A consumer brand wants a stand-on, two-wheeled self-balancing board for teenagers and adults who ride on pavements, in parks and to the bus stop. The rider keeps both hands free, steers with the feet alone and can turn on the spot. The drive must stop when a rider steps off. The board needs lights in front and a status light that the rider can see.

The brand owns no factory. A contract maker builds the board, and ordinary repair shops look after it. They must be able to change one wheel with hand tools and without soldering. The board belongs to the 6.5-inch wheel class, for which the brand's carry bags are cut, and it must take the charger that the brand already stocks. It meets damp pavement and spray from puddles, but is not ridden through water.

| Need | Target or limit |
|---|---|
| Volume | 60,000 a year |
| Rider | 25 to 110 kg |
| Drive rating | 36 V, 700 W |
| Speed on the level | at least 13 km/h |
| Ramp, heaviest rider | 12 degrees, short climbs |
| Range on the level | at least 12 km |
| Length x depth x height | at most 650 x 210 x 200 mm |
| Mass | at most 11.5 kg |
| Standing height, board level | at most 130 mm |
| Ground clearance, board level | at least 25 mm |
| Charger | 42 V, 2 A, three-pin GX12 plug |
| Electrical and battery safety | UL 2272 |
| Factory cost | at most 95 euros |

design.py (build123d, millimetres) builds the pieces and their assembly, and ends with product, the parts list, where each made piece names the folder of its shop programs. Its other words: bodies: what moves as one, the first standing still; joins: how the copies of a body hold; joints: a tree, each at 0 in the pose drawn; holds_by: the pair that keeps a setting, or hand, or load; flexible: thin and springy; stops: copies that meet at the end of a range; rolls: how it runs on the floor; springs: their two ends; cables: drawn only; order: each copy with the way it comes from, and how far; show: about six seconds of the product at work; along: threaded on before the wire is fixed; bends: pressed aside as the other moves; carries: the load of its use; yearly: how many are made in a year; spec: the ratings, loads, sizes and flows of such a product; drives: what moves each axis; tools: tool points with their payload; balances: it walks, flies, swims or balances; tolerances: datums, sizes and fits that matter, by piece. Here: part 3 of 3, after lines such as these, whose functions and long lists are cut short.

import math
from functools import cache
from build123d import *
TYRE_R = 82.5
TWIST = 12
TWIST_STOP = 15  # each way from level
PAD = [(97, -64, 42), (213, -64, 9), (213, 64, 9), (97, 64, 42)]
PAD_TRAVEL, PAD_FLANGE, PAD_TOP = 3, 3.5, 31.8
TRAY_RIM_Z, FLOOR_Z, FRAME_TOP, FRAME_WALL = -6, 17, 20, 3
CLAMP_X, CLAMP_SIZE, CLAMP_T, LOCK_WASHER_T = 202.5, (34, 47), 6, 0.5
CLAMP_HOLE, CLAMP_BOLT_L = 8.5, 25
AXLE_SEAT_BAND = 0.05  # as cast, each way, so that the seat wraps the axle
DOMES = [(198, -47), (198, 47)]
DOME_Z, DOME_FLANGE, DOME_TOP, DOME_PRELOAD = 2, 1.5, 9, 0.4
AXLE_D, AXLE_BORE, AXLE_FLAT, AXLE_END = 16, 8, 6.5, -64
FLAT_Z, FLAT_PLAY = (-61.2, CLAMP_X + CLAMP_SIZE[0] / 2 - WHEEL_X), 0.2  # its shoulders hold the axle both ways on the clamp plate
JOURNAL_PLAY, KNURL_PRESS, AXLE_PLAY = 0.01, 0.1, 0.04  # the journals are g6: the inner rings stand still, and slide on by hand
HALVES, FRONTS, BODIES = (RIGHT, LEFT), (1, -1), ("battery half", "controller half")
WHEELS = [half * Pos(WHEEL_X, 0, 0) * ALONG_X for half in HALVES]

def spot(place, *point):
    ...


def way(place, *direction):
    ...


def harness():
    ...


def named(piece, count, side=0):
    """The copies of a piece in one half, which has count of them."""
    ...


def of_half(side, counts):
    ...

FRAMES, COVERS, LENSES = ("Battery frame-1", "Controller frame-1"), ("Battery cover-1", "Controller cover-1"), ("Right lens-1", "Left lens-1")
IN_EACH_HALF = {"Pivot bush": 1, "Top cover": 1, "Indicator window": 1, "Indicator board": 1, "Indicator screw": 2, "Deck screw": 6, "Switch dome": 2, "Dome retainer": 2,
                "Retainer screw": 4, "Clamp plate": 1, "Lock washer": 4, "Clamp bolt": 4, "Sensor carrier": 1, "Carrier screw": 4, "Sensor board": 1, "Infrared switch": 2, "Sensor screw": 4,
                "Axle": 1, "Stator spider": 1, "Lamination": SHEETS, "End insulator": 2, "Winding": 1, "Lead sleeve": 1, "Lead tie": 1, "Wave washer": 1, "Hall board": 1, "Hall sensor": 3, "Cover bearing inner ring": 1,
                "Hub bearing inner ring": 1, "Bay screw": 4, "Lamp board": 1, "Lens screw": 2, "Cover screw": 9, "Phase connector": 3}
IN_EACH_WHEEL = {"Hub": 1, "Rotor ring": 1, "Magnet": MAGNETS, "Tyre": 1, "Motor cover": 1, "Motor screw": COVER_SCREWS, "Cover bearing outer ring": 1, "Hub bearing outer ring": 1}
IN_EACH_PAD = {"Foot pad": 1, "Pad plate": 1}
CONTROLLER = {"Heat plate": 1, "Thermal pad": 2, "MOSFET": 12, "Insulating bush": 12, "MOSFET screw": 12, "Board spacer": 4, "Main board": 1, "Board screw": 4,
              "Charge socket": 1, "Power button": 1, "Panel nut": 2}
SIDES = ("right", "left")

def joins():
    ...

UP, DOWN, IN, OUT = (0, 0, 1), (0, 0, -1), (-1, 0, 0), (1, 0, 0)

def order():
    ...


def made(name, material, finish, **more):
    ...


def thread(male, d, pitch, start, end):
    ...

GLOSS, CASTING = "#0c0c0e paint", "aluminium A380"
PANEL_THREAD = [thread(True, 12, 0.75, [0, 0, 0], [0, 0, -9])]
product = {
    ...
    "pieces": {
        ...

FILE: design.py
        **made("Lamination", "electrical steel M400-50A", "steel"), **made("End insulator", "PET", "#d9c53f plastic"),
        **made("Hub", CASTING, "aluminium"), **made("Motor cover", CASTING, "aluminium"), **made("Rotor ring", "mild steel S235", "steel"),
        **made("Tyre", "rubber NR", "#5c5c5a rubber"), **made("Heat plate", "aluminium 5052-H32", "aluminium"), **made("Thermal pad", "silicone", "grey rubber"),
        **made("Square link", "steel DC01", "nickel"), **made("Corner link", "steel DC01", "nickel"), **made("Long link", "steel DC01", "nickel"), **made("Terminal link", "steel DC01", "nickel"),
        **made("Pack cap", "PC-ABS V0", "black plastic"), **made("Board cap", "PC-ABS V0", "black plastic"), **made("End sheet", "PC V0", "black plastic"),
        **made("Battery cage", "PA6", "#e8e4d8 plastic"),
        **made("Main board", "FR4", "green"), **made("Sensor board", "FR4", "green"), **made("Lamp board", "FR4", "green"),
        **made("Indicator board", "FR4", "green"), **made("Hall board", "FR4", "green"), **made("Protection board", "FR4", "green"),
        "Pivot bush": {"bought": "wrapped bronze bush ISO 3547 30 x 34 x 40", "material": "phosphor bronze", "finish": "bronze", "grams": 66},
        "Circlip": {"bought": "circlip DIN 471 30 x 1.5", "material": "spring steel", "finish": "blackened steel", "grams": 3.3, "flexible": True},
        "Stop pin": {"bought": "hardened dowel ISO 8734 6 x 24", "material": "bearing steel 100Cr6", "finish": "steel", "grams": 5.3},
        "Cover bearing inner ring": {"bought": "BEARING 6203"}, "Cover bearing outer ring": {"bought": "BEARING 6203"},
        "Hub bearing inner ring": {"bought": "BEARING 6201"}, "Hub bearing outer ring": {"bought": "BEARING 6201"},
        "Winding": {"bought": "enamelled copper wire 4 x 0.55 mm, motor winding 36 V 350 W", "material": "copper", "finish": "copper", "grams": 245},
        "Magnet": {"bought": "NdFeB arc magnet N38H 32.5 x 10.8 x 2.75", "material": "neodymium", "finish": "nickel", "grams": 7.2},
        "Hall sensor": {"bought": "Hall latch SS41F, 5 V", "finish": "black plastic", "grams": 0.1},
        "Infrared switch": {"bought": "slotted photo-interrupter ITR9608-F", "finish": "black plastic", "grams": 0.8},
        "MOSFET": {"bought": "MOSFET IRF3205, TO-220, 55 V 110 A", "finish": "black plastic", "grams": 2},
        "Insulating bush": {"bought": "TO-220 insulating bush M3", "material": "PA6", "finish": "white plastic", "grams": 0.05},
        "Board spacer": {"bought": "nylon spacer 6 x 3.2 x 5", "material": "PA6", "finish": "white plastic", "grams": 0.1},
        "Cell": {"bought": "lithium-ion cell 18650, 3.6 V 2.2 Ah, steel can", "material": "steel DC01", "finish": "#3f8f6a paint", "grams": 45},
        "Pack wrap": {"bought": "PVC heat-shrink sleeve, 190 flat", "material": "PVC", "finish": "#1f5fc4 plastic", "grams": 11, "flexible": True},
        "Pole ring": {"bought": "self-adhesive insulating ring for 18650, 17.4 x 9 x 0.3", "material": "card", "finish": "#2f6b52 plastic", "grams": 0.05},
        "Pack cushion": {"bought": "self-adhesive EVA foam pad 80 x 40 x 4", "material": "foam", "finish": "black rubber", "grams": 0.9},
        "End pad": {"bought": "self-adhesive EVA foam pad 36 x 8 x 2.2", "material": "foam", "finish": "black rubber", "grams": 0.05},
        "Row separator": {"bought": "self-adhesive fish paper strip 64 x 0.3", "material": "card", "finish": "#2f6b52 plastic", "grams": 2.7},
        "Cell thermistor": {"bought": "film thermistor NTC 10k, 25 x 3.6", "finish": "#c98a2b plastic", "grams": 0.1},
        "Battery connector": {"bought": "connector pair XT60, 60 A", "finish": "yellow plastic", "grams": 7},
        "Phase connector": {"bought": "bullet connector pair 3.5 mm, 40 A, sleeved", "finish": "black plastic", "grams": 1.5},
        "Hall connector": {"bought": "wire-to-wire connector pair, 5 poles, 2 mm pitch", "finish": "white plastic", "grams": 0.9},
        "Lead sleeve": {"bought": "silicone insulating sleeve 8 x 0.35", "material": "silicone", "finish": "black rubber", "grams": 0.8, "flexible": True},
        "Harness sleeve": {"bought": "braided cable sleeve 16", "material": "PET", "finish": "black plastic", "grams": 2, "flexible": True},
        **{name: {"bought": "cable tie 2.5 x 100", "material": "PA6", "finish": "white plastic", "grams": 0.2, "flexible": True} for name in ("Cable tie", "Lead tie")},
        "Wave washer": {"bought": "bearing preload wave washer 12.2 x 17 x 0.3", "material": "spring steel", "finish": "steel", "grams": 0.3, "flexible": True},
        "Power button": {"bought": "momentary push button M12, 36 V 2 A", "finish": "chrome", "grams": 7, "threads": PANEL_THREAD},
        "Charge socket": {"bought": "three-pin charge socket GX12, 42 V 5 A", "finish": "chrome", "grams": 7, "threads": PANEL_THREAD},
        "Panel nut": {"bought": "panel nut M12 x 0.75", "material": "brass C360", "finish": "nickel", "grams": 1.2, "threads": [thread(False, 12, 0.75, [0, 0, 0], [0, 0, 2.5])]},
        # Clamp bolts and motor screws carry a thread-locking patch; the bolts are set to 11 N m, of which the patch takes 1 to 5: 3.8 to 6.3 kN each.
        "Lock washer": {"bought": "DIN137 M8"}, "Clamp bolt": {"bought": f"ISO4762 M8x{CLAMP_BOLT_L}", "finish": "blackened steel"}, "Motor screw": {"bought": "ISO10642 M4x10"},
        "MOSFET screw": {"bought": "ISO7045 M3x6"}, "Board screw": {"bought": "ISO7045 M3x10"},
        "Cover screw": {"bought": "TAPPING 3.5x13", "finish": "blackened steel"}, "Indicator screw": {"bought": "TAPPING 2.2x6.5"},
        **{f"{name} screw": {"bought": "TAPPING 3.5x13"} for name in ("Carrier", "Bay")},
        **{f"{name} screw": {"bought": "TAPPING 2.9x9.5"} for name in ("Deck", "Retainer", "Sensor", "Lens", "Pack")},
    },
    "bodies": {
        BODIES[0]: [FRAMES[0]],
        BODIES[1]: [FRAMES[1], COVERS[1], LENSES[1], *of_half(1, IN_EACH_HALF), *of_half(0, CONTROLLER)],
        **{f"{name} wheel": of_half(side, IN_EACH_WHEEL) for side, name in enumerate(SIDES)},
        **{f"{name} pad": of_half(side, IN_EACH_PAD) for side, name in enumerate(SIDES)},
    },
    "joins": joins(),
    "joints": [
        {"name": "twist", "type": "hinge", "on": BODIES[0], "moves": BODIES[1], "at": [0, 0, TYRE_R], "axis": [1, 0, 0], "range": [TWIST - TWIST_STOP, TWIST + TWIST_STOP], "holds_by": "hand"},  # set by the feet
        *[{"name": f"{name} wheel", "type": "hinge", "on": BODIES[side], "moves": f"{name} wheel", "at": spot(WHEELS[side], 0, 0, 0), "axis": [-1, 0, 0]} for side, name in enumerate(SIDES)],
        *[{"name": f"{name} pad", "type": "slide", "on": BODIES[side], "moves": f"{name} pad", "at": spot(HALVES[side], DOMES[0][0], 0, FLOOR_Z), "axis": way(HALVES[side], *DOWN),
           "range": [0, PAD_TRAVEL], "holds_by": [f"Switch dome-{2 * side + 1}", f"Pad plate-{side + 1}"]} for side, name in enumerate(SIDES)],
    ],

    "stops": [
        *[{"joint": "twist", "at": TWIST + s * TWIST_STOP, "between": ["Stop pin-1", FRAMES[1]]} for s in (-1, 1)],
        *[{"joint": f"{name} pad", "at": PAD_TRAVEL, "between": [f"Pad plate-{side + 1}", FRAMES[side]]} for side, name in enumerate(SIDES)],
        *[{"joint": f"{name} pad", "at": 0, "between": [f"Foot pad-{side + 1}", f"Top cover-{side + 1}"]} for side, name in enumerate(SIDES)],
    ],
    # Each dome is a spring: its cap and flag go down with the stub while only its skirt folds
    "springs": [{"copy": dome, "from": [BODIES[side], spot(HALVES[side], *at, DOME_Z - DOME_FLANGE)], "to": [f"{name} pad", spot(HALVES[side], *at, DOME_TOP - DOME_PRELOAD)]}
                for side, name in enumerate(SIDES) for dome, at in zip(named("Switch dome", 2, side), DOMES)],
    "bends": [[f"Foot pad-{side + 1}", FRAMES[side]] for side in (0, 1)],  # the lip at the pad's inner end
    "tools": [{"on": f"Foot pad-{side + 1}", "at": spot(HALVES[side], (PAD[0][0] + PAD[1][0]) / 2, 0, PAD_TOP), "payload_kg": 55} for side in (0, 1)],
    # Direct drive at 0.6 N m an ampere: 350 W at 480 rpm is 7 N m, which takes 12 A and 34 V.
    # The controller reads each shunt both ways and holds 25 A, driving or braking; at 32 A a comparator shuts the bridge.
    "drives": [{"joint": f"{name} wheel", "by": [f"Winding-{side + 1}", f"Rotor ring-{side + 1}"], "rated": 7, "peak": 14, "speed": 2880, "brake": False} for side, name in enumerate(SIDES)],
    "rolls": {"along": [0, 1, 0], "wheels": [[f"{name} wheel", f"Tyre-{side + 1}"] for side, name in enumerate(SIDES)]},
    # 36 V, 22 A (35 A peak): ten pairs of cells, through the protection board with its 40 A fuse, a flying lead with an XT60 plug,
    # and two 2.5 mm2 silicone wires in the pivot to the main board's XT60. Nine balance wires and a thermistor on the cells plug into the protection board.
    # 42 V, 2 A: the charge socket, through a 3 A fuse and a diode of the main board to the pack. While the charger is in, the motors stay off.
    # 12 V, 0.5 A: the main board's step-down converter, for the gate drivers and, by the sensor cables, for lamps and indicators.
    # 5 V, 0.2 A: Hall sensors. 3.3 V, 0.2 A: the controller; each sensor board makes its own.
    # Each motor: three half bridges, by a yellow, a blue and a green 1.5 mm2 PTFE wire, each with a bullet connector; its Hall board by the white five-core cable.
    # Each sensor board (gyroscope, two foot switches): four wires; its lamp by two thin wires, its indicator by three.
    # The power button works the converter's latch; with it off, or both switches of a pad clear, the gates stay low. There is no brake, fan or stop button.
    # The buzzer sounds through the cover and its drain; it also warns when braking lifts a full pack toward its cut-off.
    "cables": harness(),
    "order": order(),
    "tolerances": {
        "Axle": {"features": [{"at": [-(AXLE_D - AXLE_PLAY) / 2, 0, sum(FLAT_Z) / 2], "size": "h8"}]},  # the clamped end
        **{name: {"features": [{"at": [CLAMP_X, 0, AXLE_D / 2], "size": [-AXLE_SEAT_BAND, AXLE_SEAT_BAND]}]} for name in ("Battery frame", "Controller frame")},
    },
    "carries": [{"on": ["Foot pad-1", "Foot pad-2"], "newtons": 1080}],
    "spec": {"size": [584, 186, 178], "grams": 10000, "volts": 36, "watts": 700},
    "show": [
        {"move": {"twist": TWIST}, "seconds": 0.6},
        {"move": {"right pad": PAD_TRAVEL, "left pad": PAD_TRAVEL}, "seconds": 0.4},
        {"light": True, "seconds": 0.3},
        {"move": {"roll": 400}, "seconds": 1.6},
        {"move": {"twist": TWIST + 13, "roll": 480}, "seconds": 0.8},
        {"move": {"twist": TWIST - 13, "roll": 400}, "seconds": 1},
        {"move": {"twist": TWIST, "roll": 0}, "seconds": 1.5},
    ],
}
